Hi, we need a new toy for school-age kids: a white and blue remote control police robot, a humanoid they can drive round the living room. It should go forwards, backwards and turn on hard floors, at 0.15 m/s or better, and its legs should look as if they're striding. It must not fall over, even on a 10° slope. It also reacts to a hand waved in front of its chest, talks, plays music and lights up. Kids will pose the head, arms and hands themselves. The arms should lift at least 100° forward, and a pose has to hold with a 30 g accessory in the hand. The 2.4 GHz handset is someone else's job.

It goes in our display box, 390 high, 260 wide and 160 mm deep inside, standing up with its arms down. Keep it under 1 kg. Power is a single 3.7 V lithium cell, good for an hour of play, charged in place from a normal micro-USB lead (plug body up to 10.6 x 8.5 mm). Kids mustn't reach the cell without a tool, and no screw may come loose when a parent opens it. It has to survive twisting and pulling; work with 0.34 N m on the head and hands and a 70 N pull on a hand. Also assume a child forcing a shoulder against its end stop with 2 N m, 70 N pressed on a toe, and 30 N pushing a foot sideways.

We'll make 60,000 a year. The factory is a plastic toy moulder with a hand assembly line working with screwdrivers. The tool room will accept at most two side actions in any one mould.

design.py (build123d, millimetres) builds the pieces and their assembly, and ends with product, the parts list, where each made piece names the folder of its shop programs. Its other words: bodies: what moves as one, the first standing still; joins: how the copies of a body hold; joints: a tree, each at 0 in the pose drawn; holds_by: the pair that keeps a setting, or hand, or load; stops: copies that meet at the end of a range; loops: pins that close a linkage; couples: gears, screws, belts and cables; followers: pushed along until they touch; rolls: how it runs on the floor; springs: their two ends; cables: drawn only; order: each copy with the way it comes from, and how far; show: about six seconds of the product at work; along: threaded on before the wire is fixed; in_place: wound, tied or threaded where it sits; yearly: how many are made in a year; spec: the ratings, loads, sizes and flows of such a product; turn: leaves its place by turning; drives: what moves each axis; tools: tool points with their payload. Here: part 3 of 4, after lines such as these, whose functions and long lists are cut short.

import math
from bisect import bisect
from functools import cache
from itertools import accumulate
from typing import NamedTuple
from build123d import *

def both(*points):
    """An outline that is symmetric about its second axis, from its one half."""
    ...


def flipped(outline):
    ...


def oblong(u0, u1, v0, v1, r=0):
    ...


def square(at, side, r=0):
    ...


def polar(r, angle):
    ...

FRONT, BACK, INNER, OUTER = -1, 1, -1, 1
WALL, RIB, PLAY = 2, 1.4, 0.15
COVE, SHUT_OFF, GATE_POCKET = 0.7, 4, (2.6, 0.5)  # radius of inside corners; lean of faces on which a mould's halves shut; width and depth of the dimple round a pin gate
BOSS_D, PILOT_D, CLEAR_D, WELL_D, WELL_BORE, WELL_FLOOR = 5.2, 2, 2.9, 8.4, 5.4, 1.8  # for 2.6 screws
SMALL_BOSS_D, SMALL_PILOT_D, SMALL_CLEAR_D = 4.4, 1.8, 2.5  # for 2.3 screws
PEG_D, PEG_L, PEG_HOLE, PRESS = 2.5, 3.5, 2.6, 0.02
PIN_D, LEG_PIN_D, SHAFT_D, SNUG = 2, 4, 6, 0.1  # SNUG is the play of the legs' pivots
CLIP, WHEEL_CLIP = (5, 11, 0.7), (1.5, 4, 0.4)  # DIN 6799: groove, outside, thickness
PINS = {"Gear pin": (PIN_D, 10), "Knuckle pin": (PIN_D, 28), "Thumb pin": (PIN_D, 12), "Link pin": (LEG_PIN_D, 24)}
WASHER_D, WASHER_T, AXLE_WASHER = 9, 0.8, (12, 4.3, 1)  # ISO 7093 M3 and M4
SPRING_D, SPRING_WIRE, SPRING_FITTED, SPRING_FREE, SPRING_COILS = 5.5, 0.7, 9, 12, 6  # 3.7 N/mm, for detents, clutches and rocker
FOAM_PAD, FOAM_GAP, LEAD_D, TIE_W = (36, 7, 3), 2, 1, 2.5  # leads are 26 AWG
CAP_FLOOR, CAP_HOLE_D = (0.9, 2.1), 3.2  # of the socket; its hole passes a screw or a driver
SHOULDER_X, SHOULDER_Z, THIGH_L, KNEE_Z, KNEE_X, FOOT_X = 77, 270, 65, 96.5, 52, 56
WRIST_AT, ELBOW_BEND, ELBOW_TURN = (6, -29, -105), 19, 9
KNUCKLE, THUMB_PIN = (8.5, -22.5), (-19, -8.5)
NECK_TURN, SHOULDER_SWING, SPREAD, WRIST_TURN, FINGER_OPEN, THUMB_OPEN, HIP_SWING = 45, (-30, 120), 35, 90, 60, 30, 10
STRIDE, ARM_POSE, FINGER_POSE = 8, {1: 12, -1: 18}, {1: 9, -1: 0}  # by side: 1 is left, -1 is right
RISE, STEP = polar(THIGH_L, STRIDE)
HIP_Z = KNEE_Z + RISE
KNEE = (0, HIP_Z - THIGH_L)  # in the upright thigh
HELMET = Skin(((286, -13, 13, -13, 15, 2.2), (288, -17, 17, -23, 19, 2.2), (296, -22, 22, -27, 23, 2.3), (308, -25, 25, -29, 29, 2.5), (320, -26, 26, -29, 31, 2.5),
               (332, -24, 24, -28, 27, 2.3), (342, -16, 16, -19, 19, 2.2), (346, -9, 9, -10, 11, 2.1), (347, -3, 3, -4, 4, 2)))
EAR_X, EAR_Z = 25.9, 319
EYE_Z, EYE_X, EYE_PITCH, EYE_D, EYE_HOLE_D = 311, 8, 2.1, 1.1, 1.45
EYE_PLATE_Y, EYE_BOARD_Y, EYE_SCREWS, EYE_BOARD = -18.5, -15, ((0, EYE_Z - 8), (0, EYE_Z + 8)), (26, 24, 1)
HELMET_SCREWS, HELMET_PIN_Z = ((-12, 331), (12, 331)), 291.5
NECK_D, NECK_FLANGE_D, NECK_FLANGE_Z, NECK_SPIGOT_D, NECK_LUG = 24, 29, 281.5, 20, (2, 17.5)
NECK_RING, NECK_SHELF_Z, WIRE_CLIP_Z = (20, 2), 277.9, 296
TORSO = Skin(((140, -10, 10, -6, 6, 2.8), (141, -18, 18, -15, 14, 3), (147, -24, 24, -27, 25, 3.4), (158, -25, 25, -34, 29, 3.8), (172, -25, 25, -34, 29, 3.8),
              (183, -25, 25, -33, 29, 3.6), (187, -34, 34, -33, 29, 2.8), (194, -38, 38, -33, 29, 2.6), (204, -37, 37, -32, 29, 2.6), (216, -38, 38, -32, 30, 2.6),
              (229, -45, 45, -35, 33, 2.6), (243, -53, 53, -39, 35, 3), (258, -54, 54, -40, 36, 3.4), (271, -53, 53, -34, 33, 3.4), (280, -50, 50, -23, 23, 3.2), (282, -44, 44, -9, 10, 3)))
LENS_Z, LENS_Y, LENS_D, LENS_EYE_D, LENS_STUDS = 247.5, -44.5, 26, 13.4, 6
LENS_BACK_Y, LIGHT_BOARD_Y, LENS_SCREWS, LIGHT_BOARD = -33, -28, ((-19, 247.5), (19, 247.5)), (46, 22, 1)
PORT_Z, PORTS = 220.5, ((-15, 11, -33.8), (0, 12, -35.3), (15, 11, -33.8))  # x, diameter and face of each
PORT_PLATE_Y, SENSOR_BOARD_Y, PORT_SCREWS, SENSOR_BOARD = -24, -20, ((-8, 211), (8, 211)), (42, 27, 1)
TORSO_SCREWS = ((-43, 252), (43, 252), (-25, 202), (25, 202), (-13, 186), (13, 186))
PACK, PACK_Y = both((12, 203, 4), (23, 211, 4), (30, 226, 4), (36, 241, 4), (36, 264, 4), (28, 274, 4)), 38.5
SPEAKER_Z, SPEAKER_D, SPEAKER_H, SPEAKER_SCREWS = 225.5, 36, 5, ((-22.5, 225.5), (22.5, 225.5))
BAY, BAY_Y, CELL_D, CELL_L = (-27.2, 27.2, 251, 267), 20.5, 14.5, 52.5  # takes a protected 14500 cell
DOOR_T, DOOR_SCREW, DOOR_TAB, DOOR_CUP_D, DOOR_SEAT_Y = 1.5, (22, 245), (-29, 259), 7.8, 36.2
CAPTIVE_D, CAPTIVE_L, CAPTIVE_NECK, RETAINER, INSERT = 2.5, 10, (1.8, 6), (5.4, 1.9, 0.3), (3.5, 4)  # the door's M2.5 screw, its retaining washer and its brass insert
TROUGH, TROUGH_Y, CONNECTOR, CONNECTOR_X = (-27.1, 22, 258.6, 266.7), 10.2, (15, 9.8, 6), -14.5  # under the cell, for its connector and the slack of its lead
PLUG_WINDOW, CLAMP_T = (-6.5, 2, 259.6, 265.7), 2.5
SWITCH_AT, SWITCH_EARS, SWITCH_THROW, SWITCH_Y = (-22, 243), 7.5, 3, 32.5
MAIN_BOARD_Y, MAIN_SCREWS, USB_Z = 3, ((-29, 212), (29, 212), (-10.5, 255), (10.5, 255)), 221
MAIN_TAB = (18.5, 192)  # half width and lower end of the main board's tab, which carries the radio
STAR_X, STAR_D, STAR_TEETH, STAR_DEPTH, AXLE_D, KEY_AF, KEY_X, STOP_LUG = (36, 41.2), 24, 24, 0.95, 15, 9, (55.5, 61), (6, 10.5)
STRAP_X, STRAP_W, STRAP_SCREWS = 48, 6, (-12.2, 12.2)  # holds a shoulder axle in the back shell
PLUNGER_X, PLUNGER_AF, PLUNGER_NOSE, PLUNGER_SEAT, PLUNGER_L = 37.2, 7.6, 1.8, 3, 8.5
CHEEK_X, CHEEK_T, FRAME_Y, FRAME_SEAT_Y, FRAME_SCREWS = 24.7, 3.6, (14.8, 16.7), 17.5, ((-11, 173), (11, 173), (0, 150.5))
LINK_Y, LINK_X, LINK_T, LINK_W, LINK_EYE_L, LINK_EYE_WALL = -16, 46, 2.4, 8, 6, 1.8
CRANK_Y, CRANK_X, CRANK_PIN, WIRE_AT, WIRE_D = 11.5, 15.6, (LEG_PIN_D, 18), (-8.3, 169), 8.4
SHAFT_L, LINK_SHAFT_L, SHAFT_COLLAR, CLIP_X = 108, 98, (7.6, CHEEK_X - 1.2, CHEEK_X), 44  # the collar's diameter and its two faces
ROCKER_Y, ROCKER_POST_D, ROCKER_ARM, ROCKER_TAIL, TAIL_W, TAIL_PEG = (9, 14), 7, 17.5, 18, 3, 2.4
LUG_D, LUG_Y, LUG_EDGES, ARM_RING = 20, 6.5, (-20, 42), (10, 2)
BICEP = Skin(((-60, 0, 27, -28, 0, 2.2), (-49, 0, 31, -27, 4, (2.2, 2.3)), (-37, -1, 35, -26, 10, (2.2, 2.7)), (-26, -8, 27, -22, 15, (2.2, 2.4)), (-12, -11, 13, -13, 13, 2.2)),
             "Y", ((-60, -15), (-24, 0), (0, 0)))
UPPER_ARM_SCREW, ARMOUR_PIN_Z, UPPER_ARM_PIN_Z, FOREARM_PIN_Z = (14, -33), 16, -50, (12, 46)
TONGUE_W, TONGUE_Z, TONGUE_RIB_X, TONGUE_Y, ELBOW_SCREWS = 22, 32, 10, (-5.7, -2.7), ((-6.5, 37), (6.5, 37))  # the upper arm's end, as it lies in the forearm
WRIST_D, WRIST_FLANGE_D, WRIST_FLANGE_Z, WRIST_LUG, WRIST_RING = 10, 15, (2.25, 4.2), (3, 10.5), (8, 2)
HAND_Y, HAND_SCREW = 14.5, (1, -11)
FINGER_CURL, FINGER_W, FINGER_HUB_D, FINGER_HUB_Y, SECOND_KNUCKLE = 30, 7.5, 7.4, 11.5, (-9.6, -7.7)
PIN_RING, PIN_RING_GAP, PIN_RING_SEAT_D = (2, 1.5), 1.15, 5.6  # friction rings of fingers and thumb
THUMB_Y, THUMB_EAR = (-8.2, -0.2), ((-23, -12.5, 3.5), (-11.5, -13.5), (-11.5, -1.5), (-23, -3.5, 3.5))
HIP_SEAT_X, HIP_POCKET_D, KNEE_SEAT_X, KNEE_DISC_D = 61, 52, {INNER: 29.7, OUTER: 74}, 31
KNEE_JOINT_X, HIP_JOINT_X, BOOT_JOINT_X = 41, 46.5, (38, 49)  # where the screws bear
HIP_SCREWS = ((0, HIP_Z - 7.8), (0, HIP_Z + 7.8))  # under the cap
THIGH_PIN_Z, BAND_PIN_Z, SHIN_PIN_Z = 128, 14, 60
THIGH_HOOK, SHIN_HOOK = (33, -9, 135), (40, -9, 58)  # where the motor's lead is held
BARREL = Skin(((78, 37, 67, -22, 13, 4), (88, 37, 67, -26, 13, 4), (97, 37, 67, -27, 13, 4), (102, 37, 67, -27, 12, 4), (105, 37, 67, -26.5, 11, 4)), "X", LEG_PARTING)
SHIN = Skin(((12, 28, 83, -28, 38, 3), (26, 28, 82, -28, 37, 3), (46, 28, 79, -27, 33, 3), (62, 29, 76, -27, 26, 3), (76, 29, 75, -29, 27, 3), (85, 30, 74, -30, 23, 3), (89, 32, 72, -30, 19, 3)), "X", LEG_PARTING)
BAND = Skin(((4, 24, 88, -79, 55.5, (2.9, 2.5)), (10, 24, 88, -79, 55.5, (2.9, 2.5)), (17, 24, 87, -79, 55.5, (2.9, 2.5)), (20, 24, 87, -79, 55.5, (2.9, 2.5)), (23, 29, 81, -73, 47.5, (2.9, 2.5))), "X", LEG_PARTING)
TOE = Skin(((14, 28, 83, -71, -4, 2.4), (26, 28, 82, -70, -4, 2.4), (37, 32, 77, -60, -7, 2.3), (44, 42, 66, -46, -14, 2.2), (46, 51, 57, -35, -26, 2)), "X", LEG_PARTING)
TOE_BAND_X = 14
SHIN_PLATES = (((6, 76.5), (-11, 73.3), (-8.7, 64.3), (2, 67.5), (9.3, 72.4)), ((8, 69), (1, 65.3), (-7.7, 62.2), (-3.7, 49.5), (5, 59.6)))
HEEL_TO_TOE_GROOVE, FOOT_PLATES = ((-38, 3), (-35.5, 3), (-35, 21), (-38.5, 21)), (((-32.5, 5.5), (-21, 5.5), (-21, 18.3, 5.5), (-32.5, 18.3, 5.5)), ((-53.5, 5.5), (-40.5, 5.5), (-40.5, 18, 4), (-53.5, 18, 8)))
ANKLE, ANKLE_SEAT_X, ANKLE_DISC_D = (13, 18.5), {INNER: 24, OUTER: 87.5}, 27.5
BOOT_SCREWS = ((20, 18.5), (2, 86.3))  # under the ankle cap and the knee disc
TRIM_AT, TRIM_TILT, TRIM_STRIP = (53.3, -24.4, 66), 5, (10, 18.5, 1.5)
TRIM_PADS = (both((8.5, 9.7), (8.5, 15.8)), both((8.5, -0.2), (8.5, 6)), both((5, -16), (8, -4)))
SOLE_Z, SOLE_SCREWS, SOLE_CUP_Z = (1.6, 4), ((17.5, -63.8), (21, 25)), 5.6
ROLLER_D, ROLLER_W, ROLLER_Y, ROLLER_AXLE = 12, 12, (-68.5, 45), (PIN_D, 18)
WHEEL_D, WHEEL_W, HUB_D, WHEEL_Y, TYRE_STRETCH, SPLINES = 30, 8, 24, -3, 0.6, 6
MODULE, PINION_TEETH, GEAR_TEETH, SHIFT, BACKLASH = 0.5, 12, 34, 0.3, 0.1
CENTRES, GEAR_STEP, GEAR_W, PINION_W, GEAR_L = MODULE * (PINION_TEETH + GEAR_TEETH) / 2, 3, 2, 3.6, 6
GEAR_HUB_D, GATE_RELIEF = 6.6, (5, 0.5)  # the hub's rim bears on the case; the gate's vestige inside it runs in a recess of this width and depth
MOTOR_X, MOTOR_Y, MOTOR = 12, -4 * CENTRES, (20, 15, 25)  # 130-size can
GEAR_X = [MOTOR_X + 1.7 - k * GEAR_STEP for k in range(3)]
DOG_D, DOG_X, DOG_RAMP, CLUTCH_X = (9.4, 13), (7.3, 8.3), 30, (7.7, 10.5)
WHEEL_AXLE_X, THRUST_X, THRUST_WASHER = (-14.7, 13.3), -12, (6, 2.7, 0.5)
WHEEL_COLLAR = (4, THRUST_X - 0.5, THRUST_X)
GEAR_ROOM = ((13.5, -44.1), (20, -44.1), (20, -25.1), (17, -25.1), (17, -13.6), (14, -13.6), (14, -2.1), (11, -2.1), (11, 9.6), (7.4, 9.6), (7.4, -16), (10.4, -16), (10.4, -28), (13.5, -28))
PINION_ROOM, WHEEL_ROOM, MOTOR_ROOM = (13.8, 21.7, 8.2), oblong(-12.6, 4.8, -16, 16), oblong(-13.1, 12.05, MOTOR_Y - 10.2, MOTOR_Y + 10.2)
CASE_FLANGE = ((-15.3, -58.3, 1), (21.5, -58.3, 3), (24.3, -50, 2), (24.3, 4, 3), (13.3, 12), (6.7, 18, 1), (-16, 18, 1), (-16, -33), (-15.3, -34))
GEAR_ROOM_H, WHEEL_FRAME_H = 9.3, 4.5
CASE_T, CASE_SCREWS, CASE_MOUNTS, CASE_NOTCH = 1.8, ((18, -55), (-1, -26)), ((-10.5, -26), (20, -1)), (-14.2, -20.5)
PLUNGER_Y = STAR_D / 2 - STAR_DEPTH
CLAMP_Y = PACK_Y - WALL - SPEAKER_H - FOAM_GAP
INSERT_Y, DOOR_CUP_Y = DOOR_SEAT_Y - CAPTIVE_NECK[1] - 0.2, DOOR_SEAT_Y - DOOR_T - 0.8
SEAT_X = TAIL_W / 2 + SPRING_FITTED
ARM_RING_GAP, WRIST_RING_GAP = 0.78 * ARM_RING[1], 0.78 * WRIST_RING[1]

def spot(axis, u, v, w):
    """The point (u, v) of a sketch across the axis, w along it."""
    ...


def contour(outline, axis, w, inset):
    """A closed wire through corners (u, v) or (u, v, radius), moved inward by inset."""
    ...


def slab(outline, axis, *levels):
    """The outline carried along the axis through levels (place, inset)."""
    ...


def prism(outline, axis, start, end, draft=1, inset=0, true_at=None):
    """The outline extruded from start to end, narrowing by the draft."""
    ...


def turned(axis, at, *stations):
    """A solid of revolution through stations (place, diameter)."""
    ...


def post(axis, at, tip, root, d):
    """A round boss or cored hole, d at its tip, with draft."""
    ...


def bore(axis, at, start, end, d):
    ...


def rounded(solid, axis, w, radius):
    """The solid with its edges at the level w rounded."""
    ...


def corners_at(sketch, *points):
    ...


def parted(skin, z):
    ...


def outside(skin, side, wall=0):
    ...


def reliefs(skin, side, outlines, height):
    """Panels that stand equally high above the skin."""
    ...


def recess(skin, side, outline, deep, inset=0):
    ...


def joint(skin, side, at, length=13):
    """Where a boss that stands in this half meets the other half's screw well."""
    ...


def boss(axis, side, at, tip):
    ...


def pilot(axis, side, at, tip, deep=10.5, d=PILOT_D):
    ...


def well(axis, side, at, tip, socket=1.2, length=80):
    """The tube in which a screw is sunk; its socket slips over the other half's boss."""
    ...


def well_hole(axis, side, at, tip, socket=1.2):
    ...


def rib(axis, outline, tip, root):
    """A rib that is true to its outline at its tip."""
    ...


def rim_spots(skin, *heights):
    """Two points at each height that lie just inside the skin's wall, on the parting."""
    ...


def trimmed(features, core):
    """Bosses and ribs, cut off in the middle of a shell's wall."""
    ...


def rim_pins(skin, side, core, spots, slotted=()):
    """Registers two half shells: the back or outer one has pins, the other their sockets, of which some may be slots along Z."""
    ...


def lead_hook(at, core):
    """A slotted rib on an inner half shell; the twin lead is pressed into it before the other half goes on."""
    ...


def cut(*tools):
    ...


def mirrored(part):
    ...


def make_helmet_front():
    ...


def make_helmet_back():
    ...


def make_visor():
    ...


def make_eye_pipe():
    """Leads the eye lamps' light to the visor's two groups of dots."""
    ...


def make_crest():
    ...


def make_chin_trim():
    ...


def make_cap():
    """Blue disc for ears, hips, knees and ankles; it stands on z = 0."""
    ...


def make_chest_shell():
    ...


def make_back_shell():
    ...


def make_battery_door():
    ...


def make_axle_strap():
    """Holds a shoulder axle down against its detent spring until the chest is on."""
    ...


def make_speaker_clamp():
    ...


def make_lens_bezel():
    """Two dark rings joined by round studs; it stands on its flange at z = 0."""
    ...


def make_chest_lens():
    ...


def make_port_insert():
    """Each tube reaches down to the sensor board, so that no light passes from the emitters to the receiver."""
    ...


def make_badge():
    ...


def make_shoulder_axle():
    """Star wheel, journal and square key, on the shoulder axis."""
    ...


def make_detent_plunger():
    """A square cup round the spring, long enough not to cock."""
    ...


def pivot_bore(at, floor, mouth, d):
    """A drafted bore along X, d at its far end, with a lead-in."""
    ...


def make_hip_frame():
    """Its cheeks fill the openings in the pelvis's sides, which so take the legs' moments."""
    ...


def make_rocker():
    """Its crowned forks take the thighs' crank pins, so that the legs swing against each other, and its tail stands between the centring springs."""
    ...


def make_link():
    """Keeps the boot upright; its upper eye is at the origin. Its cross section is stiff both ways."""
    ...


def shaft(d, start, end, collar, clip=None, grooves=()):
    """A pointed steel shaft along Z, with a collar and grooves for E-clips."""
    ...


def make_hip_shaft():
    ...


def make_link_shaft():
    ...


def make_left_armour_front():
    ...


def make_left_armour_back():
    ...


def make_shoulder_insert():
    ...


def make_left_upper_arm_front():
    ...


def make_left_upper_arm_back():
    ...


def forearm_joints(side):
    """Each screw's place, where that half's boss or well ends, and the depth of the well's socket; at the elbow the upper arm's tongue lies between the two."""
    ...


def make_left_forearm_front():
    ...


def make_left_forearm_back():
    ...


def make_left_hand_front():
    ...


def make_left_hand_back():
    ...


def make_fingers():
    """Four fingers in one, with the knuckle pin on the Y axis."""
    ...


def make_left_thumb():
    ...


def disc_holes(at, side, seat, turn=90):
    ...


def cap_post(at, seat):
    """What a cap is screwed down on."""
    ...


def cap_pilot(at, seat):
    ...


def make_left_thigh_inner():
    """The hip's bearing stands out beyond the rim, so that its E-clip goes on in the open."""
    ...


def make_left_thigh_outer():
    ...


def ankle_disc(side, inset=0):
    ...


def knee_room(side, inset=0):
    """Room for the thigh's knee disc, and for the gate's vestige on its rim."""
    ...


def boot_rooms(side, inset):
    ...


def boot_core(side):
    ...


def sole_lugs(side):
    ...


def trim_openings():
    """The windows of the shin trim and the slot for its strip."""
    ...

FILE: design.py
def boot_half(side):
    link_face = LINK_X + side * (LINK_EYE_L / 2 + PLAY)
    with BuildPart() as piece:
        add(outside(SHIN, side) - knee_room(side))
        for part in (outside(BARREL, side), outside(BAND, side), outside(TOE, side), outside(TOE, side, -0.9) & prism(oblong(-80, -20, 21, 50), "X", 40 if side == OUTER else 70, parted(TOE, 35) + side * TOE_BAND_X)):
            add(part)
        add([ankle_disc(side), reliefs(SHIN, side, SHIN_PLATES, 1.1), reliefs(BAND, side, FOOT_PLATES, 0.8)])
        cut(*(recess(BAND, side, o, -0.4, 1.4) for o in FOOT_PLATES))
        cut(recess(BAND, side, HEEL_TO_TOE_GROOVE, 0.9))
        for room in boot_rooms(side, WALL):
            cut(room)
        lugs = [rib("X", oblong(y - 2.2, y + 2.2, SOLE_CUP_Z, SOLE_CUP_Z + 7), x - side * 2.4, x + side * 10) for x, y in sole_lugs(side)]
        ribs = [rib("X", oblong(-32, -20.5, z - 0.8, z + 0.8), parted(SHIN, z) + side, KNEE_X + side * 25) for z in (TRIM_AT[2] - 2, TRIM_AT[2] + 8)]
        link_boss = post("X", (LINK_Y, KNEE_Z), link_face, KNEE_X + side * 16, LEG_PIN_D + 3.4)
        add(trimmed([*lugs, *ribs, link_boss], boot_core(side)))
        cut(*trim_openings())
        cut(post("X", (0, KNEE_Z), KNEE_X - 15.5, KNEE_X + 16, WELL_D + SNUG), *disc_holes(ANKLE, side, ANKLE_SEAT_X[side]),
            pivot_bore((LINK_Y, KNEE_Z), KNEE_X + side * (PINS["Link pin"][1] / 2 + 0.1), link_face, LEG_PIN_D), *(bore("Z", at, 3, SOLE_CUP_Z + 8, SMALL_PILOT_D) for at in sole_lugs(side)))
        rim_pins(SHIN, side, boot_core(side), [*rim_spots(BAND, BAND_PIN_Z), rim_spots(SHIN, SHIN_PIN_Z)[1]])
    return piece.part


@cache
def make_left_boot_inner():
    with BuildPart() as piece:
        add(boot_half(INNER))
        add([boss("X", INNER, at, tip) & boot_core(INNER) for at, tip in zip(BOOT_SCREWS, BOOT_JOINT_X)])
        cut(*(pilot("X", INNER, at, tip, 9.8) for at, tip in zip(BOOT_SCREWS, BOOT_JOINT_X)))
        lead_hook(SHIN_HOOK, boot_core(INNER))
    return piece.part


@cache
def make_left_boot_outer():
    seat = ANKLE_SEAT_X[OUTER]
    with BuildPart() as piece:
        add(boot_half(OUTER))
        add([well("X", OUTER, at, tip) & boot_core(OUTER) for at, tip in zip(BOOT_SCREWS, BOOT_JOINT_X)])
        add([post("X", ANKLE, seat - 6.2, seat - 1, BOSS_D), cap_post(ANKLE, seat)])
        cut(*(well_hole("X", OUTER, at, tip) for at, tip in zip(BOOT_SCREWS, BOOT_JOINT_X)), cap_pilot(ANKLE, seat))
    return piece.part


def make_shin_trim():
    width, height, thick = TRIM_STRIP
    with BuildPart() as piece:
        add(prism(oblong(-width, width, -height, height, 1), "Y", thick, 0))
        add([slab(o, "Y", (0.5, -0.05), (-4.3, 0.05), (-5.3, 1.1)) for o in TRIM_PADS])
        strip = piece.faces().sort_by_distance((width - 0.5, -0.01, 0))[0]
        fillet([edge for root in strip.inner_wires() for edge in root.edges()], 0.5)
        cut(*(rounded(prism([(*p, 1.4 + COVE + 0.1) for p in o], "Y", thick + 1, -3.6, 1, 1.3), "Y", -3.6, COVE) for o in TRIM_PADS))
    return piece.part


def sole_outline(z, inset):
    _, x0, x1, y0, y1, fullness = BAND.rows[0]
    points = []
    for angle in range(0, 360, 10):
        u, v = polar(1, angle)
        power = 2 / fullness[v > 0]
        points.append((math.copysign(abs(u) ** power, u) * ((x1 - x0) / 2 - 0.4 - inset), (y0 + y1) / 2 + math.copysign(abs(v) ** power, v) * ((y1 - y0) / 2 - 0.3 - inset), z))
    return Wire([Edge.make_spline([Vector(p) for p in points], periodic=True, parameters=list(range(37)))])


def axle_holes():
    return [bore("X", (y, ROLLER_D / 2), -ROLLER_W / 2 - 4, ROLLER_W / 2 + 4, PIN_D - PRESS) for y in ROLLER_Y]


def make_sole():
    low, high = SOLE_Z
    screws, mounts, gap = [(s * x, y) for x, y in SOLE_SCREWS for s in (-1, 1)], [(x, y + WHEEL_Y) for x, y in CASE_MOUNTS], ROLLER_W / 2 + 0.4
    with BuildPart() as piece:
        add(Solid.make_loft([sole_outline(low, 1.4), sole_outline(high - 0.8, 0.05), sole_outline(high, 0)], ruled=True))
        add(Solid.make_loft([sole_outline(high - 0.5, WALL + 0.3), sole_outline(high + 0.9, WALL + 0.5)]) - Solid.make_loft([sole_outline(high - 1, WALL + 1.4), sole_outline(high + 2, WALL + 1.4)]))  # lip inside the boot
        add([post("Z", at, SOLE_CUP_Z, high - 0.5, 7) for at in screws] + [post("Z", at, WHEEL_D / 2 - CASE_T, high - 0.5, BOSS_D) for at in mounts])
        add([prism(oblong(s * gap, s * (gap + 2.6), y - 3.5, y + 3.5), "Z", high - 0.5, 9) for y in ROLLER_Y for s in (-1, 1)])  # roller brackets
        cut(*(turned("Z", at, (low - 1, 5.1), (high, 5), (high, SMALL_CLEAR_D), (7, SMALL_CLEAR_D)) for at in screws), *(pilot("Z", -1, at, WHEEL_D / 2 - CASE_T, 9.5) for at in mounts), *axle_holes())
        cut(prism(oblong(-WHEEL_W / 2 - 1.8, WHEEL_W / 2 + 0.8, WHEEL_Y - 12, WHEEL_Y + 12, 1), "Z", low - 1, high + 0.5, 0),
            *(prism(oblong(-gap, gap, y - 6.3, y + 6.3), "Z", low - 1, high + 2, 0) for y in ROLLER_Y))
    return piece.part


# ======== Foot drives; the wheel's axle is the X axis ========


def gear_face(teeth, shift):
    """Involute teeth at 20 degrees, one of them on +X."""
    pitch, pressure = MODULE * teeth / 2, math.radians(20)
    base, root, tip = pitch * math.cos(pressure), pitch + MODULE * (shift - 1.25), pitch + MODULE * (shift + 1)
    involute = lambda a: math.tan(a) - a
    thick = (MODULE * (math.pi / 2 + 2 * shift * math.tan(pressure)) - BACKLASH / 2) / (2 * pitch) + involute(pressure)
    flank = [(r, math.degrees(thick - involute(math.acos(min(base / r, 1))))) for r in (root, (root + tip) / 2, tip)]
    edges = []
    for k in range(teeth):
        up, down = ([Vector(polar(r, 360 * k / teeth + s * a)) for r, a in flank] for s in (-1, 1))
        edges += [Edge.make_three_point_arc(*up), Edge.make_line(up[2], down[2]), Edge.make_three_point_arc(*down[::-1]), Edge.make_line(down[0], polar(root, 360 * (k + 1) / teeth - flank[0][1]))]
    return Face(Wire(edges))


def teeth(count, start, end):
    return Solid.extrude(Plane.YZ.offset(start) * gear_face(count, SHIFT if count == PINION_TEETH else -SHIFT), (end - start, 0, 0))


def make_pinion():
    with BuildPart() as piece:
        add(teeth(PINION_TEETH, 0, 4.5))
        cut(bore("X", (0, 0), -1, 6, PIN_D - 0.08))
    return piece.part


def make_compound_gear():
    with BuildPart() as piece:
        add([teeth(PINION_TEETH, 0, PINION_W), teeth(GEAR_TEETH, PINION_W, PINION_W + GEAR_W), bore("X", (0, 0), PINION_W, GEAR_L, GEAR_HUB_D)])
        cut(bore("X", (0, 0), -1, GEAR_L + 1, PIN_D + 0.15))
    return piece.part


def dogs(grow=0):
    """Four greased ramps; under the spring's 14 N they slip both ways at about 0.07 N m, well before the motor stalls."""
    low, high = DOG_X
    top = 0.3 + grow
    foot = top + (high - low + 0.05) / math.tan(math.radians(DOG_RAMP))
    ramp = ((-foot, low - 0.1), (foot, low - 0.1), (top, high - 0.05), (-top, high - 0.05))
    return [prism([(x, u) for u, x in ramp], axis, s * (DOG_D[0] / 2 + 0.1 - 20 * grow), s * (DOG_D[1] / 2 - 0.4 + 12 * grow), 0) for axis in "YZ" for s in (-1, 1)]


def make_clutch_gear():
    low, high = DOG_X
    with BuildPart() as piece:
        add([teeth(GEAR_TEETH, *CLUTCH_X), bore("X", (0, 0), low, high, DOG_D[1])])
        cut(bore("X", (0, 0), 0, high, DOG_D[0]))
        add(bore("X", (0, 0), low, CLUTCH_X[1], 4.4))
        cut(*dogs(0.04), bore("X", (0, 0), 0, 12, PIN_D + 0.15))
    return piece.part


def splines(r, start, end):
    """The ribs that key the tyre to its hub."""
    return [Rot(360 * k / SPLINES, 0, 0) * prism(oblong(-1, 1, r - 1, r + 0.7), "X", end, start, 0.5) for k in range(SPLINES)]


def make_wheel_hub():
    w, r, seat = WHEEL_W / 2, HUB_D / 2, THRUST_X + THRUST_WASHER[2] + SPRING_FITTED
    with BuildPart() as piece:
        with BuildSketch(Plane.XY) as section:
            Polygon((seat - 1.5, 1.1), (seat - 1.5, 1.95), (seat, 2), (seat, 3), (w - 1.6, 3.1), (w - 1.6, r - 1.7), (-w, r - 1.5), (-w, r - 0.3), (-w + 0.4, r), (w - 1, r), (w - 1, r + 1.2), (w, r + 1.2),
                    (w, DOG_D[1] / 2), (DOG_X[0], DOG_D[1] / 2), (DOG_X[0], DOG_D[0] / 2), (w, DOG_D[0] / 2), (w, 2.4), (DOG_X[0] - 0.3, 2.3), (DOG_X[0] - 0.3, 1.1), align=None)
            fillet(corners_at(section, (w - 1.6, 3.1), (w - 1.6, r - 1.7), (w, DOG_D[1] / 2), (w, DOG_D[0] / 2), (w, 2.4)), COVE)
            fillet(corners_at(section, (w - 1, r)), 0.5)
        revolve(axis=Axis.X)
        add([*dogs(), *splines(r, 0.6 - w, w - 0.5)])
    return piece.part


def make_wheel_axle():
    """Its collar and its E-clip hold the clutch together."""
    return shaft(PIN_D, *WHEEL_AXLE_X, WHEEL_COLLAR, WHEEL_CLIP, [CLUTCH_X[1]])


def make_tyre():
    """Drawn as moulded. Stretched 5% over its hub it reaches 0.4 lower than the rollers, and so carries the foot's load"""
    w, r, inside = WHEEL_W / 2, WHEEL_D / 2, HUB_D / 2 - TYRE_STRETCH
    with BuildPart() as piece:
        with BuildSketch(Plane.XY):
            Polygon((-w, inside), (w - 1, inside), (w - 1, r - 0.6), (w - 2, r), (1 - w, r), (-w, r - 0.6), align=None)
        revolve(axis=Axis.X)
        cut(*splines(inside, -w - 0.5, w - 0.5))
    return piece.part


def make_roller():
    w, r = ROLLER_W / 2, ROLLER_D / 2
    with BuildPart() as piece:
        with BuildSketch(Plane.XY):
            Polygon((-w, 1.12), (-w, 2.3), (-0.8, 2.4), (-0.8, r - 1.6), (0.4 - w, r - 1.5), (0.4 - w, r - 0.15), (0, r), (w - 0.4, r - 0.15), (w - 0.4, r - 1.5), (0.8, r - 1.6), (0.8, 2.4), (w, 2.3), (w, 1.12), align=None)
        revolve(axis=Axis.X)
    return piece.part


def chamber(outline, side, high, inset, roofed=True):
    """A room of the gear case with rounded corners; a negative inset gives its wall."""
    with BuildPart() as room:
        with BuildSketch() as plan:
            add(Face(contour(outline, "Z", 0, inset)))
            fillet(plan.vertices(), COVE + 0.2 - 0.4 * inset)
        extrude(amount=high, dir=(0, 0, side), taper=0.6)
        if roofed:
            fillet(room.faces().sort_by(Axis.Z)[-(side > 0)].edges(), COVE - 0.4 * inset)
    return room.part


def case_rooms(side, inset=0):
    """The chambers for gears, motor, wheel and pinion; a negative inset gives their walls."""
    x0, x1, d = PINION_ROOM
    pinion = turned("X", (MOTOR_Y, 0), (x0 + 0.8 * inset, d - 2 * inset), (x1 - 0.8 * inset - 0.1, d - 2 * inset), (x1 - 0.8 * inset, 1))
    return [chamber(GEAR_ROOM, side, GEAR_ROOM_H - inset, inset), chamber(MOTOR_ROOM, side, MOTOR[1] / 2 - inset, inset),
            chamber(WHEEL_ROOM, side, WHEEL_FRAME_H if inset < 0 else 12, inset, False), pinion & prism(oblong(0, 30, -60, -30), "Z", 0, side * 20, 0)]


def on_flange(walls):
    """A chamber's walls on the case's flange, with a fillet at their foot."""
    with BuildPart() as piece:
        add([prism(square((0, 0), 150), "Z", 0, CASE_T, 0), walls])
        fillet(piece.faces().sort_by_distance((70, 70, 5))[0].inner_wires()[0].edges(), COVE)
        add(prism(CASE_FLANGE, "Z", 0, 12), mode=Mode.INTERSECT)
    return piece.part

def case_openings():
    """For the clutch and the motor's two bosses."""
    return [bore("X", (0, 0), 3, 9, DOG_D[1] + 0.6), bore("X", (MOTOR_Y, 0), 10, 15, 6.1), bore("X", (MOTOR_Y, 0), -17, -12, 10.2)]


@cache
def case_half():
    """The upper half; the lower one is its mirror image."""
    *boxes, over_pinion = case_rooms(1, -RIB)
    walls, rooms = [on_flange(box) for box in boxes], case_rooms(1)
    with BuildPart() as piece:
        add([*walls, over_pinion])
        cut(*rooms)
        cut(*(bore("X", (-(3 - k) * CENTRES, 0), x - 2.1, x + GEAR_L + 2.1, PIN_D + 0.04) for k, x in enumerate(GEAR_X)), bore("X", (0, 0), WHEEL_AXLE_X[0] - 0.3, WHEEL_AXLE_X[1] + 0.3, PIN_D + PLAY))
        cut(*(bore("X", (-(3 - k) * CENTRES, 0), x + GEAR_L, x + GEAR_L + 0.3 + GATE_RELIEF[1], GATE_RELIEF[0]) for k, x in enumerate(GEAR_X)))
        cut(*case_openings(), *(bore("Z", at, -3, 3, CLEAR_D) for at in CASE_MOUNTS))
        x, y = CASE_NOTCH
        cut(prism(oblong(x - 4, x + LEAD_D + 0.2, y - LEAD_D / 2 - 0.1, y + LEAD_D / 2 + 0.1), "Z", -3, 3, 0))  # the motor's lead is held here by its tie
    return piece.part


def make_gear_case_lower():
    with BuildPart() as piece:
        add(mirror(case_half(), Plane.XY, mode=Mode.PRIVATE))
        add([post("Z", at, -7, -1, BOSS_D - 0.4) for at in CASE_SCREWS])
        cut(*(bore("Z", at, -8, 1, SMALL_PILOT_D) for at in CASE_SCREWS))
    return piece.part


def make_gear_case_upper():
    with BuildPart() as piece:
        add(case_half())
        cut(*(bore("Z", at, -1, 3, SMALL_CLEAR_D) for at in CASE_SCREWS))
    return piece.part


# ======== The right side's pieces ========


def make_right_armour_front():
    return mirrored(make_left_armour_front())


def make_right_armour_back():
    return mirrored(make_left_armour_back())


def make_right_upper_arm_front():
    return mirrored(make_left_upper_arm_front())


def make_right_upper_arm_back():
    return mirrored(make_left_upper_arm_back())


def make_right_forearm_front():
    return mirrored(make_left_forearm_front())


def make_right_forearm_back():
    return mirrored(make_left_forearm_back())


def make_right_hand_front():
    return mirrored(make_left_hand_front())


def make_right_hand_back():
    return mirrored(make_left_hand_back())


def make_right_thumb():
    return mirrored(make_left_thumb())


def make_right_thigh_inner():
    return mirrored(make_left_thigh_inner())


def make_right_thigh_outer():
    return mirrored(make_left_thigh_outer())


def make_right_boot_inner():
    return mirrored(make_left_boot_inner())


def make_right_boot_outer():
    return mirrored(make_left_boot_outer())


# ======== Boards, springs and bought parts ========


def board(outline, holes, thickness):
    with BuildPart() as piece:
        with BuildSketch():
            add(Face(contour(outline, "Z", 0, 0)))
            with Locations(*holes):
                Circle(1.35, mode=Mode.SUBTRACT)
        extrude(amount=thickness, dir=(0, 0, 1))
    return piece.part


def centred(size, z):
    return oblong(-size[0] / 2, size[0] / 2, z - size[1] / 2, z + size[1] / 2, 2)


# Each board's x and y are the robot's x and z; its parts face forward.
BOARDS = {
    "main": (((-34, 207.5, 2), *flipped(((MAIN_TAB[0], 207.5, 1), (*MAIN_TAB, 2))), (*MAIN_TAB, 2), (MAIN_TAB[0], 207.5, 1), (34, 207.5, 1), (34, 215.5), (37.3, 215.5), (37.3, 226.5), (34, 226.5), (34, 257), (31, 260), (-31, 260), (-34, 257)), MAIN_SCREWS, 1.6),
    "eye": (centred(EYE_BOARD, EYE_Z), EYE_SCREWS, 1),
    "light": (centred(LIGHT_BOARD, LENS_Z), LENS_SCREWS, 1),
    "sensor": (centred(SENSOR_BOARD, PORT_Z - 0.5), PORT_SCREWS, 1),
}


def make_main_board():
    return board(*BOARDS["main"])


def make_eye_board():
    return board(*BOARDS["eye"])


def make_light_board():
    return board(*BOARDS["light"])


def make_sensor_board():
    return board(*BOARDS["sensor"])


def tube(d, hole, length):
    with BuildPart() as piece:
        with BuildSketch():
            Circle(d / 2)
            Circle(hole / 2, mode=Mode.SUBTRACT)
        extrude(amount=length)
    return piece.part


def make_pressure_spring():
    return tube(SPRING_D, SPRING_D - 2 * SPRING_WIRE, SPRING_FITTED)


def make_left_centring_spring():
    return tube(SPRING_D, SPRING_D - 2 * SPRING_WIRE, CENTRING_L[1])


def make_right_centring_spring():
    return tube(SPRING_D, SPRING_D - 2 * SPRING_WIRE, CENTRING_L[-1])


def make_foam_pad():
    with BuildPart() as piece:
        with BuildSketch():
            RectangleRounded(*FOAM_PAD[:2], 1)
        extrude(amount=FOAM_PAD[2])
    return piece.part


def make_cable_tie():
    """Drawn tight round a twin lead, which runs along Z."""
    with BuildPart() as piece:
        with BuildSketch():
            SlotOverall(2 * LEAD_D + 2.1, LEAD_D + 2)
            with Locations((-LEAD_D - 1.8, 0)):
                Rectangle(3, 3.2)
            SlotOverall(2 * LEAD_D + 0.1, LEAD_D + 0.05, mode=Mode.SUBTRACT)
        extrude(amount=TIE_W)
    return piece.part


def screw(d, length):
    with BuildPart() as piece:
        with BuildSketch(Plane.XZ):
            Polygon((0, -length), (0.1 * d, -length), (d / 2, 0.8 * d - length), (d / 2, 0), (0.95 * d, 0), (0.95 * d, 0.48 * d), (0.63 * d, 0.83 * d), (0, 0.83 * d), align=None)
        revolve(axis=Axis.Z)
        with BuildSketch(Plane.XY.offset(0.4 * d)):
            Rectangle(d, 0.22 * d)
            Rectangle(0.22 * d, d)
        extrude(amount=d, mode=Mode.SUBTRACT)
    return piece.part


def dowel(d, length):
    with BuildPart() as piece:
        Cylinder(d / 2, length, align=(Align.CENTER, Align.CENTER, Align.MIN))
        chamfer(piece.edges().filter_by(GeomType.CIRCLE), 0.1 * d)
    return piece.part


def o_ring(size):
    with BuildPart() as piece:
        Torus((size[0] + size[1]) / 2, size[1] / 2)
    return piece.part


def e_clip(groove, outer, thickness):
    with BuildPart() as piece:
        with BuildSketch():
            Circle(outer / 2)
            Circle(groove / 2, mode=Mode.SUBTRACT)
            Polygon(*((x, y) for y, x in both((0.42 * groove, 0), (0.42 * groove, 0.27 * groove), (0.3 * outer, outer / 2))), align=None, mode=Mode.SUBTRACT)
        extrude(amount=thickness)
    return piece.part


def make_door_screw():
    """Its neck slides in the retaining washer, which its thread can't pass again."""
    d, (neck_d, neck_l) = CAPTIVE_D, CAPTIVE_NECK
    with BuildPart() as piece:
        add(turned("Z", (0, 0), (-CAPTIVE_L, 0.76 * d), (0.3 - CAPTIVE_L, d), (-neck_l, d), (-neck_l, neck_d), (-1, neck_d), (-0.6, d), (0, d), (0, 2 * d), (0.9, 2 * d), (2.1, 1.16 * d)))
        with BuildSketch(Plane.XY.offset(0.4 * d)):
            Rectangle(d, 0.22 * d)
            Rectangle(0.22 * d, d)
        extrude(amount=d, mode=Mode.SUBTRACT)
    return piece.part


def make_screw_retainer():
    """Its three teeth spring over the screw's thread as that is first driven in."""
    outer, hole, thickness = RETAINER
    with BuildPart() as piece:
        with BuildSketch():
            Circle(outer / 2)
            Circle(hole / 2, mode=Mode.SUBTRACT)
            with PolarLocations(hole / 2 + 0.3, 3):
                Rectangle(1.4, 0.5, mode=Mode.SUBTRACT)
        extrude(amount=thickness)
    return piece.part


def make_door_insert():
    with BuildPart() as piece:
        with BuildSketch():
            Circle(INSERT[0] / 2)
            Circle(CAPTIVE_D / 2, mode=Mode.SUBTRACT)
        extrude(amount=-INSERT[1])
    return piece.part


def make_cell_connector():
    """The cell's keyed plug, mated with the socket on the main board's lead; it lies along X."""
    length, width, height = CONNECTOR
    with BuildPart() as piece:
        with Locations((1.5, 0, 0)):
            Box(length - 3, width, height)
        Box(length, width - 2, height - 1.5)
    return piece.part


def make_motor_can():
    """Its front face is at z = 0; the two tags stand on the end cap."""
    across, flats, length = MOTOR
    with BuildPart() as piece:
        with BuildSketch():
            Circle(across / 2)
            Rectangle(across, flats, mode=Mode.INTERSECT)
        extrude(amount=-length)
        fillet(piece.faces().filter_by(Axis.Z).edges(), 0.9)
        add([bore("Z", (0, 0), -length - 2, -length, 10), bore("Z", (0, 0), 0, 1.6, 6)])
        with Locations((-2.5, 0, -length - 3.2), (2.5, 0, -length - 3.2)):
            Box(0.4, 2, 2.4)
        cut(bore("Z", (0, 0), -length + 1, 2, PIN_D + 0.06))
    return piece.part


def make_motor_rotor():
    with BuildPart() as piece:
        add(bore("Z", (0, 0), -MOTOR[2] + 1.1, 9.5, PIN_D))
    return piece.part


def make_capacitor():
    """A ceramic disc whose two leads lie on the motor's tags."""
    with BuildPart() as piece:
        add(bore("Z", (0, 5.5), -1, 1, 5.4))
        add([bore("Y", (s * 2.05, 0), -1, 4.5, 0.5) for s in (-1, 1)])
    return piece.part


def make_cell():
    with BuildPart() as piece:
        Cylinder(CELL_D / 2, CELL_L)
        fillet(piece.edges().filter_by(GeomType.CIRCLE), 0.8)
    return piece.part


def make_speaker():
    """Its rim is at z = 0 and its magnet points to +Z."""
    r = SPEAKER_D / 2
    with BuildPart() as piece:
        with BuildSketch(Plane.XZ):
            Polygon((0, 0.8), (5, 1.6), (r - 2, 0.6), (r - 2, 0), (r, 0), (r, 2), (9, 3), (9, SPEAKER_H), (0, SPEAKER_H), align=None)
        revolve(axis=Axis.Z)
        with Locations((0, 12, 3)), GridLocations(5, 1, 2, 1):  # solder tags
            Box(2.5, 3, 1.4)
    return piece.part


def make_switch_body():
    """Its face plate is at z = 0 and its slider points to +Z."""
    with BuildPart() as piece:
        with BuildSketch():
            RectangleRounded(2 * SWITCH_EARS + 4.5, 5.6, 1)
            with Locations((-SWITCH_EARS, 0), (SWITCH_EARS, 0)):
                Circle(SMALL_CLEAR_D / 2, mode=Mode.SUBTRACT)
        extrude(amount=-0.5)
        with Locations((0, 0, -2.75)):
            Box(10.5, 5.6, 5.5)
        with Locations((0, 0, -6.75)), GridLocations(3, 1, 3, 1):
            Box(0.5, 1.5, 2.5)
        with Locations((0, 0, -2.5)):
            Box(SWITCH_THROW + 5.1, 4.1, 3.1, mode=Mode.SUBTRACT)
        Box(SWITCH_THROW + 3.1, 3.1, 3, mode=Mode.SUBTRACT)
    return piece.part


def make_switch_slider():
    with BuildPart() as piece:
        with Locations((0, 0, -2.5)):
            Box(5, 4, 3)
        with Locations((0, 0, 4)):
            Box(3, 3, 11)
    return piece.part


# ======== Places ========


def facing(axis, side, at, w):
    """A place whose +Z points along the axis, to that side."""
    return Plane(spot(axis, *at, w), x_dir=spot(axis, 1, 0, 0), z_dir=spot(axis, 0, 0, side)).location


def sunk(at, tip):
    return facing("Y", BACK, at, tip + WELL_FLOOR)


def about_x(y, z, angle):
    return Pos(0, y, z) * Rot(angle, 0, 0) * Pos(0, -y, -z)


SIDES = {1: "Left", -1: "Right"}
ARM = {s: Pos(s * SHOULDER_X, 0, SHOULDER_Z) * Rot(-ARM_POSE[s], 0, 0) for s in SIDES}
AXLE = {s: Pos(0, 0, SHOULDER_Z) * Rot(sum(SHOULDER_SWING) / 2 - ARM_POSE[s], 0, 0) * Rot(0, 90 - 90 * s, 0) for s in SIDES}
CUFF_AT = {s: ARM[s] * Pos(s * WRIST_AT[0], *WRIST_AT[1:]) * Rot(0, s * ELBOW_TURN, 0) * Rot(-ELBOW_BEND, 0, 0) for s in SIDES}
GRIP = {s: CUFF_AT[s] * Pos(s * KNUCKLE[0], 0, KNUCKLE[1]) * Rot(0, 0, 90 - 90 * s) * Rot(0, -FINGER_CURL - FINGER_POSE[s], 0) for s in SIDES}
THUMB_AT = {s: CUFF_AT[s] * Pos(s * THUMB_PIN[0], 0, THUMB_PIN[1]) for s in SIDES}
HIP = {s: about_x(0, HIP_Z, -s * STRIDE) for s in SIDES}
BOOT = {s: Pos(0, -s * STEP, 0) for s in SIDES}
FOOT = {s: BOOT[s] * Pos(s * FOOT_X, 0, 0) for s in SIDES}
DRIVE = {s: FOOT[s] * Pos(0, WHEEL_Y, WHEEL_D / 2) for s in SIDES}
ROCK, FULL_ROCK = (math.degrees(math.atan(polar(CRANK_Y, a)[1] / ROCKER_ARM)) for a in (STRIDE, HIP_SWING))
ROCKER_AT = Pos(0, 0, HIP_Z) * Rot(0, ROCK, 0)
TAIL_AT = (ROCKER_AT * Pos(0, CRANK_Y, ROCKER_TAIL)).position
CENTRING_L = {s: round(SPRING_FITTED - s * TAIL_AT.X - polar(SPRING_D / 2, ROCK)[1], 1) for s in SIDES}
CENTRING_AT = {s: facing("X", s, (CRANK_Y, TAIL_AT.Z), s * (SEAT_X - 0.03 - CENTRING_L[s])) for s in SIDES}
CONNECTOR_AT = Vector(CONNECTOR_X, TROUGH_Y + CONNECTOR[1] / 2, (TROUGH[2] + TROUGH[3]) / 2)
GEAR_PHASE = [0]  # each wheel is turned so that its teeth fall into the gaps of the pinion before it
for _ in range(3):
    GEAR_PHASE.append((180 - GEAR_PHASE[-1] * PINION_TEETH) / GEAR_TEETH)


if __name__ == "__main__":
    cap, shell_screw, small_screw, mount_screw, elbow_screw = make_cap(), screw(2.6, 8), screw(2.3, 6), screw(2.6, 10), screw(2.6, 12)
    foot_screw, board_screw, axle_screw, washer, axle_washer = screw(2.3, 8), screw(2.3, 10), screw(3, 8), tube(WASHER_D, 3.2, WASHER_T), tube(*AXLE_WASHER)
    spring, pad, tie = make_pressure_spring(), make_foam_pad(), make_cable_tie()
    axle, plunger, insert, fingers, link, strap = make_shoulder_axle(), make_detent_plunger(), make_shoulder_insert(), make_fingers(), make_link(), make_axle_strap()
    trim, sole, roller, hub, tyre = make_shin_trim(), make_sole(), make_roller(), make_wheel_hub(), make_tyre()
    case_lower, case_upper, pinion, gear, clutch = make_gear_case_lower(), make_gear_case_upper(), make_pinion(), make_compound_gear(), make_clutch_gear()
    can, rotor, capacitor, wheel_axle = make_motor_can(), make_motor_rotor(), make_capacitor(), make_wheel_axle()
    clip, wheel_clip, thrust = e_clip(*CLIP), e_clip(*WHEEL_CLIP), tube(*THRUST_WASHER)
    gear_pin, knuckle_pin, thumb_pin, link_pin, roller_axle, crank_pin = (dowel(*size) for size in (*PINS.values(), ROLLER_AXLE, CRANK_PIN))
    arm_ring, wrist_ring, pin_ring = o_ring(ARM_RING), o_ring(WRIST_RING), o_ring(PIN_RING)
    along_x = lambda x, y=0, z=0: facing("X", 1, (y, z), x)
    switch = facing("Y", BACK, SWITCH_AT, SWITCH_Y - 2)
    assembly = Compound(children=[
        Pos() * make_helmet_front(),  # Helmet front-1
        Pos() * make_helmet_back(),  # Helmet back-1
        Pos() * make_visor(),  # Visor-1
        Pos() * make_eye_pipe(),  # Eye pipe-1
        facing("Y", FRONT, (0, 0), EYE_BOARD_Y + 1) * make_eye_board(),  # Eye board-1
        *[facing("Y", BACK, at, EYE_BOARD_Y + 1) * board_screw for at in EYE_SCREWS],  # Eye screw
        Pos() * make_crest(),  # Crest-1
        Pos() * make_chin_trim(),  # Chin trim-1
        *[facing("X", s, (0, EAR_Z), s * EAR_X) * cap for s in SIDES],  # Ear cap
        *[sunk(at, joint(HELMET, FRONT, at)) * shell_screw for at in HELMET_SCREWS],  # Helmet screw
        Pos(0, 0, (NECK_SHELF_Z + NECK_FLANGE_Z - WALL) / 2) * o_ring(NECK_RING),  # Neck ring-1
        Pos(0, 6, WIRE_CLIP_Z + 0.75) * tie,  # Eye lead tie-1

        Pos() * make_chest_shell(),  # Chest shell-1
        Pos() * make_back_shell(),  # Back shell-1
        *[sunk(at, joint(TORSO, FRONT, at)) * shell_screw for at in TORSO_SCREWS],  # Torso screw
        Pos() * make_badge(),  # Badge-1
        facing("Y", FRONT, (0, LENS_Z), LENS_BACK_Y - 1.2) * make_lens_bezel(),  # Lens bezel-1
        facing("Y", FRONT, (0, LENS_Z), LENS_BACK_Y - 1.2) * make_chest_lens(),  # Chest lens-1
        facing("Y", FRONT, (0, 0), LIGHT_BOARD_Y + 1) * make_light_board(),  # Light board-1
        *[facing("Y", BACK, at, LIGHT_BOARD_Y + 1) * small_screw for at in LENS_SCREWS],  # Light screw
        Pos() * make_port_insert(),  # Port insert-1
        facing("Y", FRONT, (0, 0), SENSOR_BOARD_Y + 1) * make_sensor_board(),  # Sensor board-1
        *[facing("Y", BACK, at, SENSOR_BOARD_Y + 1) * board_screw for at in PORT_SCREWS],  # Sensor screw
        facing("Y", FRONT, (0, 0), MAIN_BOARD_Y) * make_main_board(),  # Main board-1
        *[facing("Y", FRONT, at, MAIN_BOARD_Y - 1.6) * shell_screw for at in MAIN_SCREWS],  # Board screw
        facing("Y", FRONT, (0, SPEAKER_Z), PACK_Y - WALL) * make_speaker(),  # Speaker-1
        Pos() * make_speaker_clamp(),  # Speaker clamp-1
        facing("Y", BACK, (0, SPEAKER_Z), CLAMP_Y) * pad,  # Speaker pad-1
        *[facing("Y", FRONT, at, CLAMP_Y - CLAMP_T) * shell_screw for at in SPEAKER_SCREWS],  # Speaker screw
        switch * make_switch_body(),  # Switch body-1
        switch * Pos(SWITCH_THROW / 2, 0, 0) * make_switch_slider(),  # Switch slider-1
        *[facing("Y", FRONT, (SWITCH_AT[0] + s * SWITCH_EARS, SWITCH_AT[1]), SWITCH_Y - 2.5) * small_screw for s in SIDES],  # Switch screw
        along_x(0, BAY_Y + CELL_D / 2 + 0.05, (BAY[2] + BAY[3]) / 2) * make_cell(),  # Cell-1
        facing("Y", FRONT, (0, (BAY[2] + BAY[3]) / 2), PACK_Y - DOOR_T) * pad,  # Cell pad-1
        Pos() * make_battery_door(),  # Battery door-1
        facing("Y", BACK, DOOR_SCREW, DOOR_SEAT_Y) * make_door_screw(),  # Door screw-1
        facing("Y", FRONT, DOOR_SCREW, DOOR_SEAT_Y - DOOR_T) * make_screw_retainer(),  # Screw retainer-1
        facing("Y", BACK, DOOR_SCREW, INSERT_Y) * make_door_insert(),  # Door insert-1
        Pos(CONNECTOR_AT) * make_cell_connector(),  # Cell connector-1
        *[Pos(s * STRAP_X, 0, SHOULDER_Z) * strap for s in SIDES],  # Axle strap
        *[facing("Y", FRONT, (s * STRAP_X, SHOULDER_Z + z), -WALL) * foot_screw for s in SIDES for z in STRAP_SCREWS],  # Strap screw
        *[facing("Y", BACK, (s * PLUNGER_X, SHOULDER_Z), PLUNGER_Y) * plunger for s in SIDES],  # Detent plunger
        *[facing("Y", BACK, (s * PLUNGER_X, SHOULDER_Z), PLUNGER_Y + PLUNGER_SEAT) * spring for s in SIDES],  # Detent spring

        *[AXLE[s] * axle for s in SIDES],  # Shoulder axle
        *[AXLE[s] * along_x(KEY_X[1]) * axle_washer for s in SIDES],  # Axle washer
        *[AXLE[s] * along_x(KEY_X[1] + AXLE_WASHER[2]) * axle_screw for s in SIDES],  # Axle screw
        ARM[1] * make_left_armour_front(),  # Left armour front-1
        ARM[1] * make_left_armour_back(),  # Left armour back-1
        ARM[-1] * make_right_armour_front(),  # Right armour front-1
        ARM[-1] * make_right_armour_back(),  # Right armour back-1
        *[ARM[s] * Rot(0, 0, 90 - 90 * s) * insert for s in SIDES],  # Shoulder insert
        *[ARM[s] * sunk((0, 0), -LUG_Y - 4) * shell_screw for s in SIDES],  # Armour screw
        *[ARM[s] * facing("Y", BACK, (0, 0), LUG_Y + ARM_RING_GAP / 2) * arm_ring for s in SIDES],  # Arm ring
        ARM[1] * make_left_upper_arm_front(),  # Left upper arm front-1
        ARM[1] * make_left_upper_arm_back(),  # Left upper arm back-1
        ARM[-1] * make_right_upper_arm_front(),  # Right upper arm front-1
        ARM[-1] * make_right_upper_arm_back(),  # Right upper arm back-1
        *[ARM[s] * sunk((s * UPPER_ARM_SCREW[0], UPPER_ARM_SCREW[1]), joint(BICEP, FRONT, UPPER_ARM_SCREW, 11)) * shell_screw for s in SIDES],  # Upper arm screw
        CUFF_AT[1] * make_left_forearm_front(),  # Left forearm front-1
        CUFF_AT[1] * make_left_forearm_back(),  # Left forearm back-1
        CUFF_AT[-1] * make_right_forearm_front(),  # Right forearm front-1
        CUFF_AT[-1] * make_right_forearm_back(),  # Right forearm back-1
        *[CUFF_AT[s] * sunk(*forearm_joints(BACK)[0][:2]) * shell_screw for s in SIDES],  # Forearm screw
        *[CUFF_AT[s] * sunk(at, TONGUE_Y[1]) * elbow_screw for s in SIDES for at in ELBOW_SCREWS],  # Elbow screw
        *[CUFF_AT[s] * Pos(0, 0, WRIST_FLANGE_Z[1] + WRIST_RING_GAP / 2) * wrist_ring for s in SIDES],  # Wrist ring
        CUFF_AT[1] * make_left_hand_front(),  # Left hand front-1
        CUFF_AT[1] * make_left_hand_back(),  # Left hand back-1
        CUFF_AT[-1] * make_right_hand_front(),  # Right hand front-1
        CUFF_AT[-1] * make_right_hand_back(),  # Right hand back-1
        *[CUFF_AT[s] * sunk((s * HAND_SCREW[0], HAND_SCREW[1]), -4) * shell_screw for s in SIDES],  # Hand screw
        *[GRIP[s] * fingers for s in SIDES],  # Fingers
        *[GRIP[s] * facing("Y", BACK, (0, 0), -14) * knuckle_pin for s in SIDES],  # Knuckle pin
        *[GRIP[s] * facing("Y", BACK, (0, 0), FINGER_HUB_Y + PLAY - PIN_RING_GAP / 2) * pin_ring for s in SIDES],  # Finger ring
        THUMB_AT[1] * make_left_thumb(),  # Left thumb-1
        THUMB_AT[-1] * make_right_thumb(),  # Right thumb-1
        *[THUMB_AT[s] * facing("Y", BACK, (0, 0), THUMB_Y[0] - 1.95) * thumb_pin for s in SIDES],  # Thumb pin
        *[THUMB_AT[s] * facing("Y", BACK, (0, 0), -PIN_RING_GAP / 2) * pin_ring for s in SIDES],  # Thumb ring

        Pos() * make_hip_frame(),  # Hip frame-1
        *[facing("Y", FRONT, at, FRAME_Y[0]) * shell_screw for at in FRAME_SCREWS],  # Frame screw
        along_x(0, 0, HIP_Z) * make_hip_shaft(),  # Hip shaft-1
        along_x(0, LINK_Y, HIP_Z) * make_link_shaft(),  # Link shaft-1
        *[HIP[s] * facing("X", s, (0, HIP_Z), s * (CLIP_X + 0.025)) * Rot(0, 0, 180) * clip for s in SIDES],  # E-clip
        ROCKER_AT * make_rocker(),  # Rocker-1
        facing("Y", FRONT, (0, HIP_Z), ROCKER_Y[0] - 0.2) * washer,  # Rocker washer-1
        facing("Y", FRONT, (0, HIP_Z), ROCKER_Y[0] - 0.2 - WASHER_T) * shell_screw,  # Rocker screw-1
        CENTRING_AT[1] * make_left_centring_spring(),  # Left centring spring-1
        CENTRING_AT[-1] * make_right_centring_spring(),  # Right centring spring-1
        HIP[1] * make_left_thigh_inner(),  # Left thigh inner-1
        HIP[1] * make_left_thigh_outer(),  # Left thigh outer-1
        HIP[-1] * make_right_thigh_inner(),  # Right thigh inner-1
        HIP[-1] * make_right_thigh_outer(),  # Right thigh outer-1
        *[HIP[s] * facing("X", s, at, s * (x + WELL_FLOOR)) * shell_screw for s in SIDES for at, x in (*((at, HIP_JOINT_X) for at in HIP_SCREWS), (KNEE, KNEE_JOINT_X))],  # Thigh screw
        *[HIP[s] * facing("X", s, (CRANK_Y, HIP_Z), s * CRANK_X) * crank_pin for s in SIDES],  # Crank pin
        *[HIP[s] * facing("X", s, (0, HIP_Z), s * HIP_SEAT_X) * Rot(0, 0, 90) * cap for s in SIDES],  # Hip cap
        *[HIP[s] * facing("X", s, (0, HIP_Z), s * (HIP_SEAT_X + CAP_FLOOR[1])) * small_screw for s in SIDES],  # Hip cap screw
        *[HIP[s] * facing("X", s, KNEE, s * KNEE_SEAT_X[OUTER]) * cap for s in SIDES],  # Knee cap
        *[Pos(s * LINK_X, LINK_Y, HIP_Z) * Rot(-s * STRIDE, 0, 0) * link for s in SIDES],  # Link
        *[BOOT[s] * along_x(s * KNEE_X - PINS["Link pin"][1] / 2, LINK_Y, KNEE_Z) * link_pin for s in SIDES],  # Link pin
        BOOT[1] * make_left_boot_inner(),  # Left boot inner-1
        BOOT[1] * make_left_boot_outer(),  # Left boot outer-1
        BOOT[-1] * make_right_boot_inner(),  # Right boot inner-1
        BOOT[-1] * make_right_boot_outer(),  # Right boot outer-1
        *[BOOT[s] * facing("X", s, at, s * (x + WELL_FLOOR)) * shell_screw for s in SIDES for at, x in zip(BOOT_SCREWS, BOOT_JOINT_X)],  # Boot screw
        *[BOOT[s] * facing("X", s, ANKLE, s * ANKLE_SEAT_X[OUTER]) * cap for s in SIDES],  # Ankle cap
        *[BOOT[s] * facing("X", s, ANKLE, s * (ANKLE_SEAT_X[OUTER] + CAP_FLOOR[1])) * small_screw for s in SIDES],  # Ankle cap screw
        *[BOOT[s] * Pos(s * TRIM_AT[0], *TRIM_AT[1:]) * Rot(TRIM_TILT, 0, 0) * trim for s in SIDES],  # Shin trim

        *[FOOT[s] * sole for s in SIDES],  # Sole
        *[FOOT[s] * facing("Z", -1, (k * x, y), SOLE_Z[1]) * foot_screw for s in SIDES for x, y in SOLE_SCREWS for k in SIDES],  # Sole screw
        *[FOOT[s] * Pos(0, y, ROLLER_D / 2) * roller for s in SIDES for y in ROLLER_Y],  # Roller
        *[FOOT[s] * along_x(-9, y, ROLLER_D / 2) * roller_axle for s in SIDES for y in ROLLER_Y],  # Roller axle
        *[DRIVE[s] * case_lower for s in SIDES],  # Gear case lower
        *[DRIVE[s] * case_upper for s in SIDES],  # Gear case upper
        *[DRIVE[s] * Pos(*at, CASE_T) * foot_screw for s in SIDES for at in CASE_SCREWS],  # Case screw
        *[DRIVE[s] * Pos(*at, CASE_T) * mount_screw for s in SIDES for at in CASE_MOUNTS],  # Mount screw
        *[DRIVE[s] * along_x(MOTOR_X, MOTOR_Y) * can for s in SIDES],  # Motor can
        *[DRIVE[s] * along_x(MOTOR_X, MOTOR_Y) * rotor for s in SIDES],  # Motor rotor
        *[DRIVE[s] * along_x(MOTOR_X - MOTOR[2] - 3.6, MOTOR_Y) * capacitor for s in SIDES],  # Motor capacitor
        *[DRIVE[s] * Pos(*CASE_NOTCH, -CASE_T - TIE_W) * tie for s in SIDES],  # Motor lead tie
        *[DRIVE[s] * Pos(GEAR_X[0] + 2.6, MOTOR_Y, 0) * Rot(180 / PINION_TEETH, 0, 0) * pinion for s in SIDES],  # Pinion
        *[DRIVE[s] * Pos(x, (k - 3) * CENTRES, 0) * Rot(GEAR_PHASE[k], 0, 0) * gear for s in SIDES for k, x in enumerate(GEAR_X)],  # Compound gear
        *[DRIVE[s] * along_x(x - 2, (k - 3) * CENTRES) * gear_pin for s in SIDES for k, x in enumerate(GEAR_X)],  # Gear pin
        *[DRIVE[s] * Rot(GEAR_PHASE[3], 0, 0) * clutch for s in SIDES],  # Clutch gear
        *[DRIVE[s] * Rot(GEAR_PHASE[3], 0, 0) * hub for s in SIDES],  # Wheel hub
        *[DRIVE[s] * Rot(GEAR_PHASE[3], 0, 0) * tyre for s in SIDES],  # Tyre
        *[DRIVE[s] * along_x(THRUST_X + THRUST_WASHER[2]) * spring for s in SIDES],  # Clutch spring
        *[DRIVE[s] * along_x(THRUST_X) * thrust for s in SIDES],  # Clutch washer
        *[DRIVE[s] * along_x(0) * wheel_axle for s in SIDES],  # Wheel axle
        *[DRIVE[s] * along_x(CLUTCH_X[1] + 0.025) * wheel_clip for s in SIDES],  # Wheel clip
    ])


# ======== Product ========

WHITE, BLUE, GREY, DARK, BLACK, NATURAL = (f"{c} plastic" for c in ("#f3f3f3", "#1f62d0", "#77767b", "#4c4b50", "#161618", "#eeeae0"))
POM, CELL = "acetal (POM)", "Li-ion cell 14500 3.7 V 800 mAh with protection, thermistor and plug"
MOTOR_NAME, SWITCH_NAME = "DC motor 130 size 3.7 V 0.9 W 8000 rpm with knurled shaft", "slide switch SS-12F15 50 V 0.5 A"


def made(material, finish, *names, folder=None):
    return {n: {"folder": folder or n.lower().replace(" ", "_"), "material": material, "finish": finish} for n in names}


def bought(name, *names, **more):
    return {n: {"bought": name, **more} for n in names}


def handed(*names):
    return [f"{hand} {n}" for hand in SIDES.values() for n in names]


def one(s, name):
    """That side's copy of a piece; names in lower case are handed pieces."""
    return f"{SIDES[s]} {name}-1" if name[0].islower() else f"{name}-{1 if s > 0 else 2}"


def some(s, name, count):
    return [f"{name}-{k + 1 + count * (s < 0)}" for k in range(count)]


def each(s, *names):
    return [one(s, n) for n in names]


def named(s, name):
    return f"{SIDES[s].lower()} {name}"


def point(place, *at):
    return [round(c, 3) for c in (place * Pos(*at)).position]


def way(place, *along):
    return [round(c, 5) for c in (place * Pos(*along)).position - place.position]


def hinge(name, on, moves, place, at, axis, span=None, **more):
    return {"name": name, "type": "hinge", "on": on, "moves": moves, "at": point(place, *at), "axis": way(place, *axis), **({"range": list(span)} if span else {}), **more}


def put(copies, towards=None, travel=40, place=Pos()):
    return {"put": [copies] if isinstance(copies, str) else copies, **({"from": way(place, *towards), "travel": travel} if towards else {})}


def group(name, *steps):
    return {"group": name, "steps": list(steps)}


FORE, AFT, UP, DOWN, LEFTWARD, RIGHTWARD = (0, -1, 0), (0, 1, 0), (0, 0, 1), (0, 0, -1), (1, 0, 0), (-1, 0, 0)
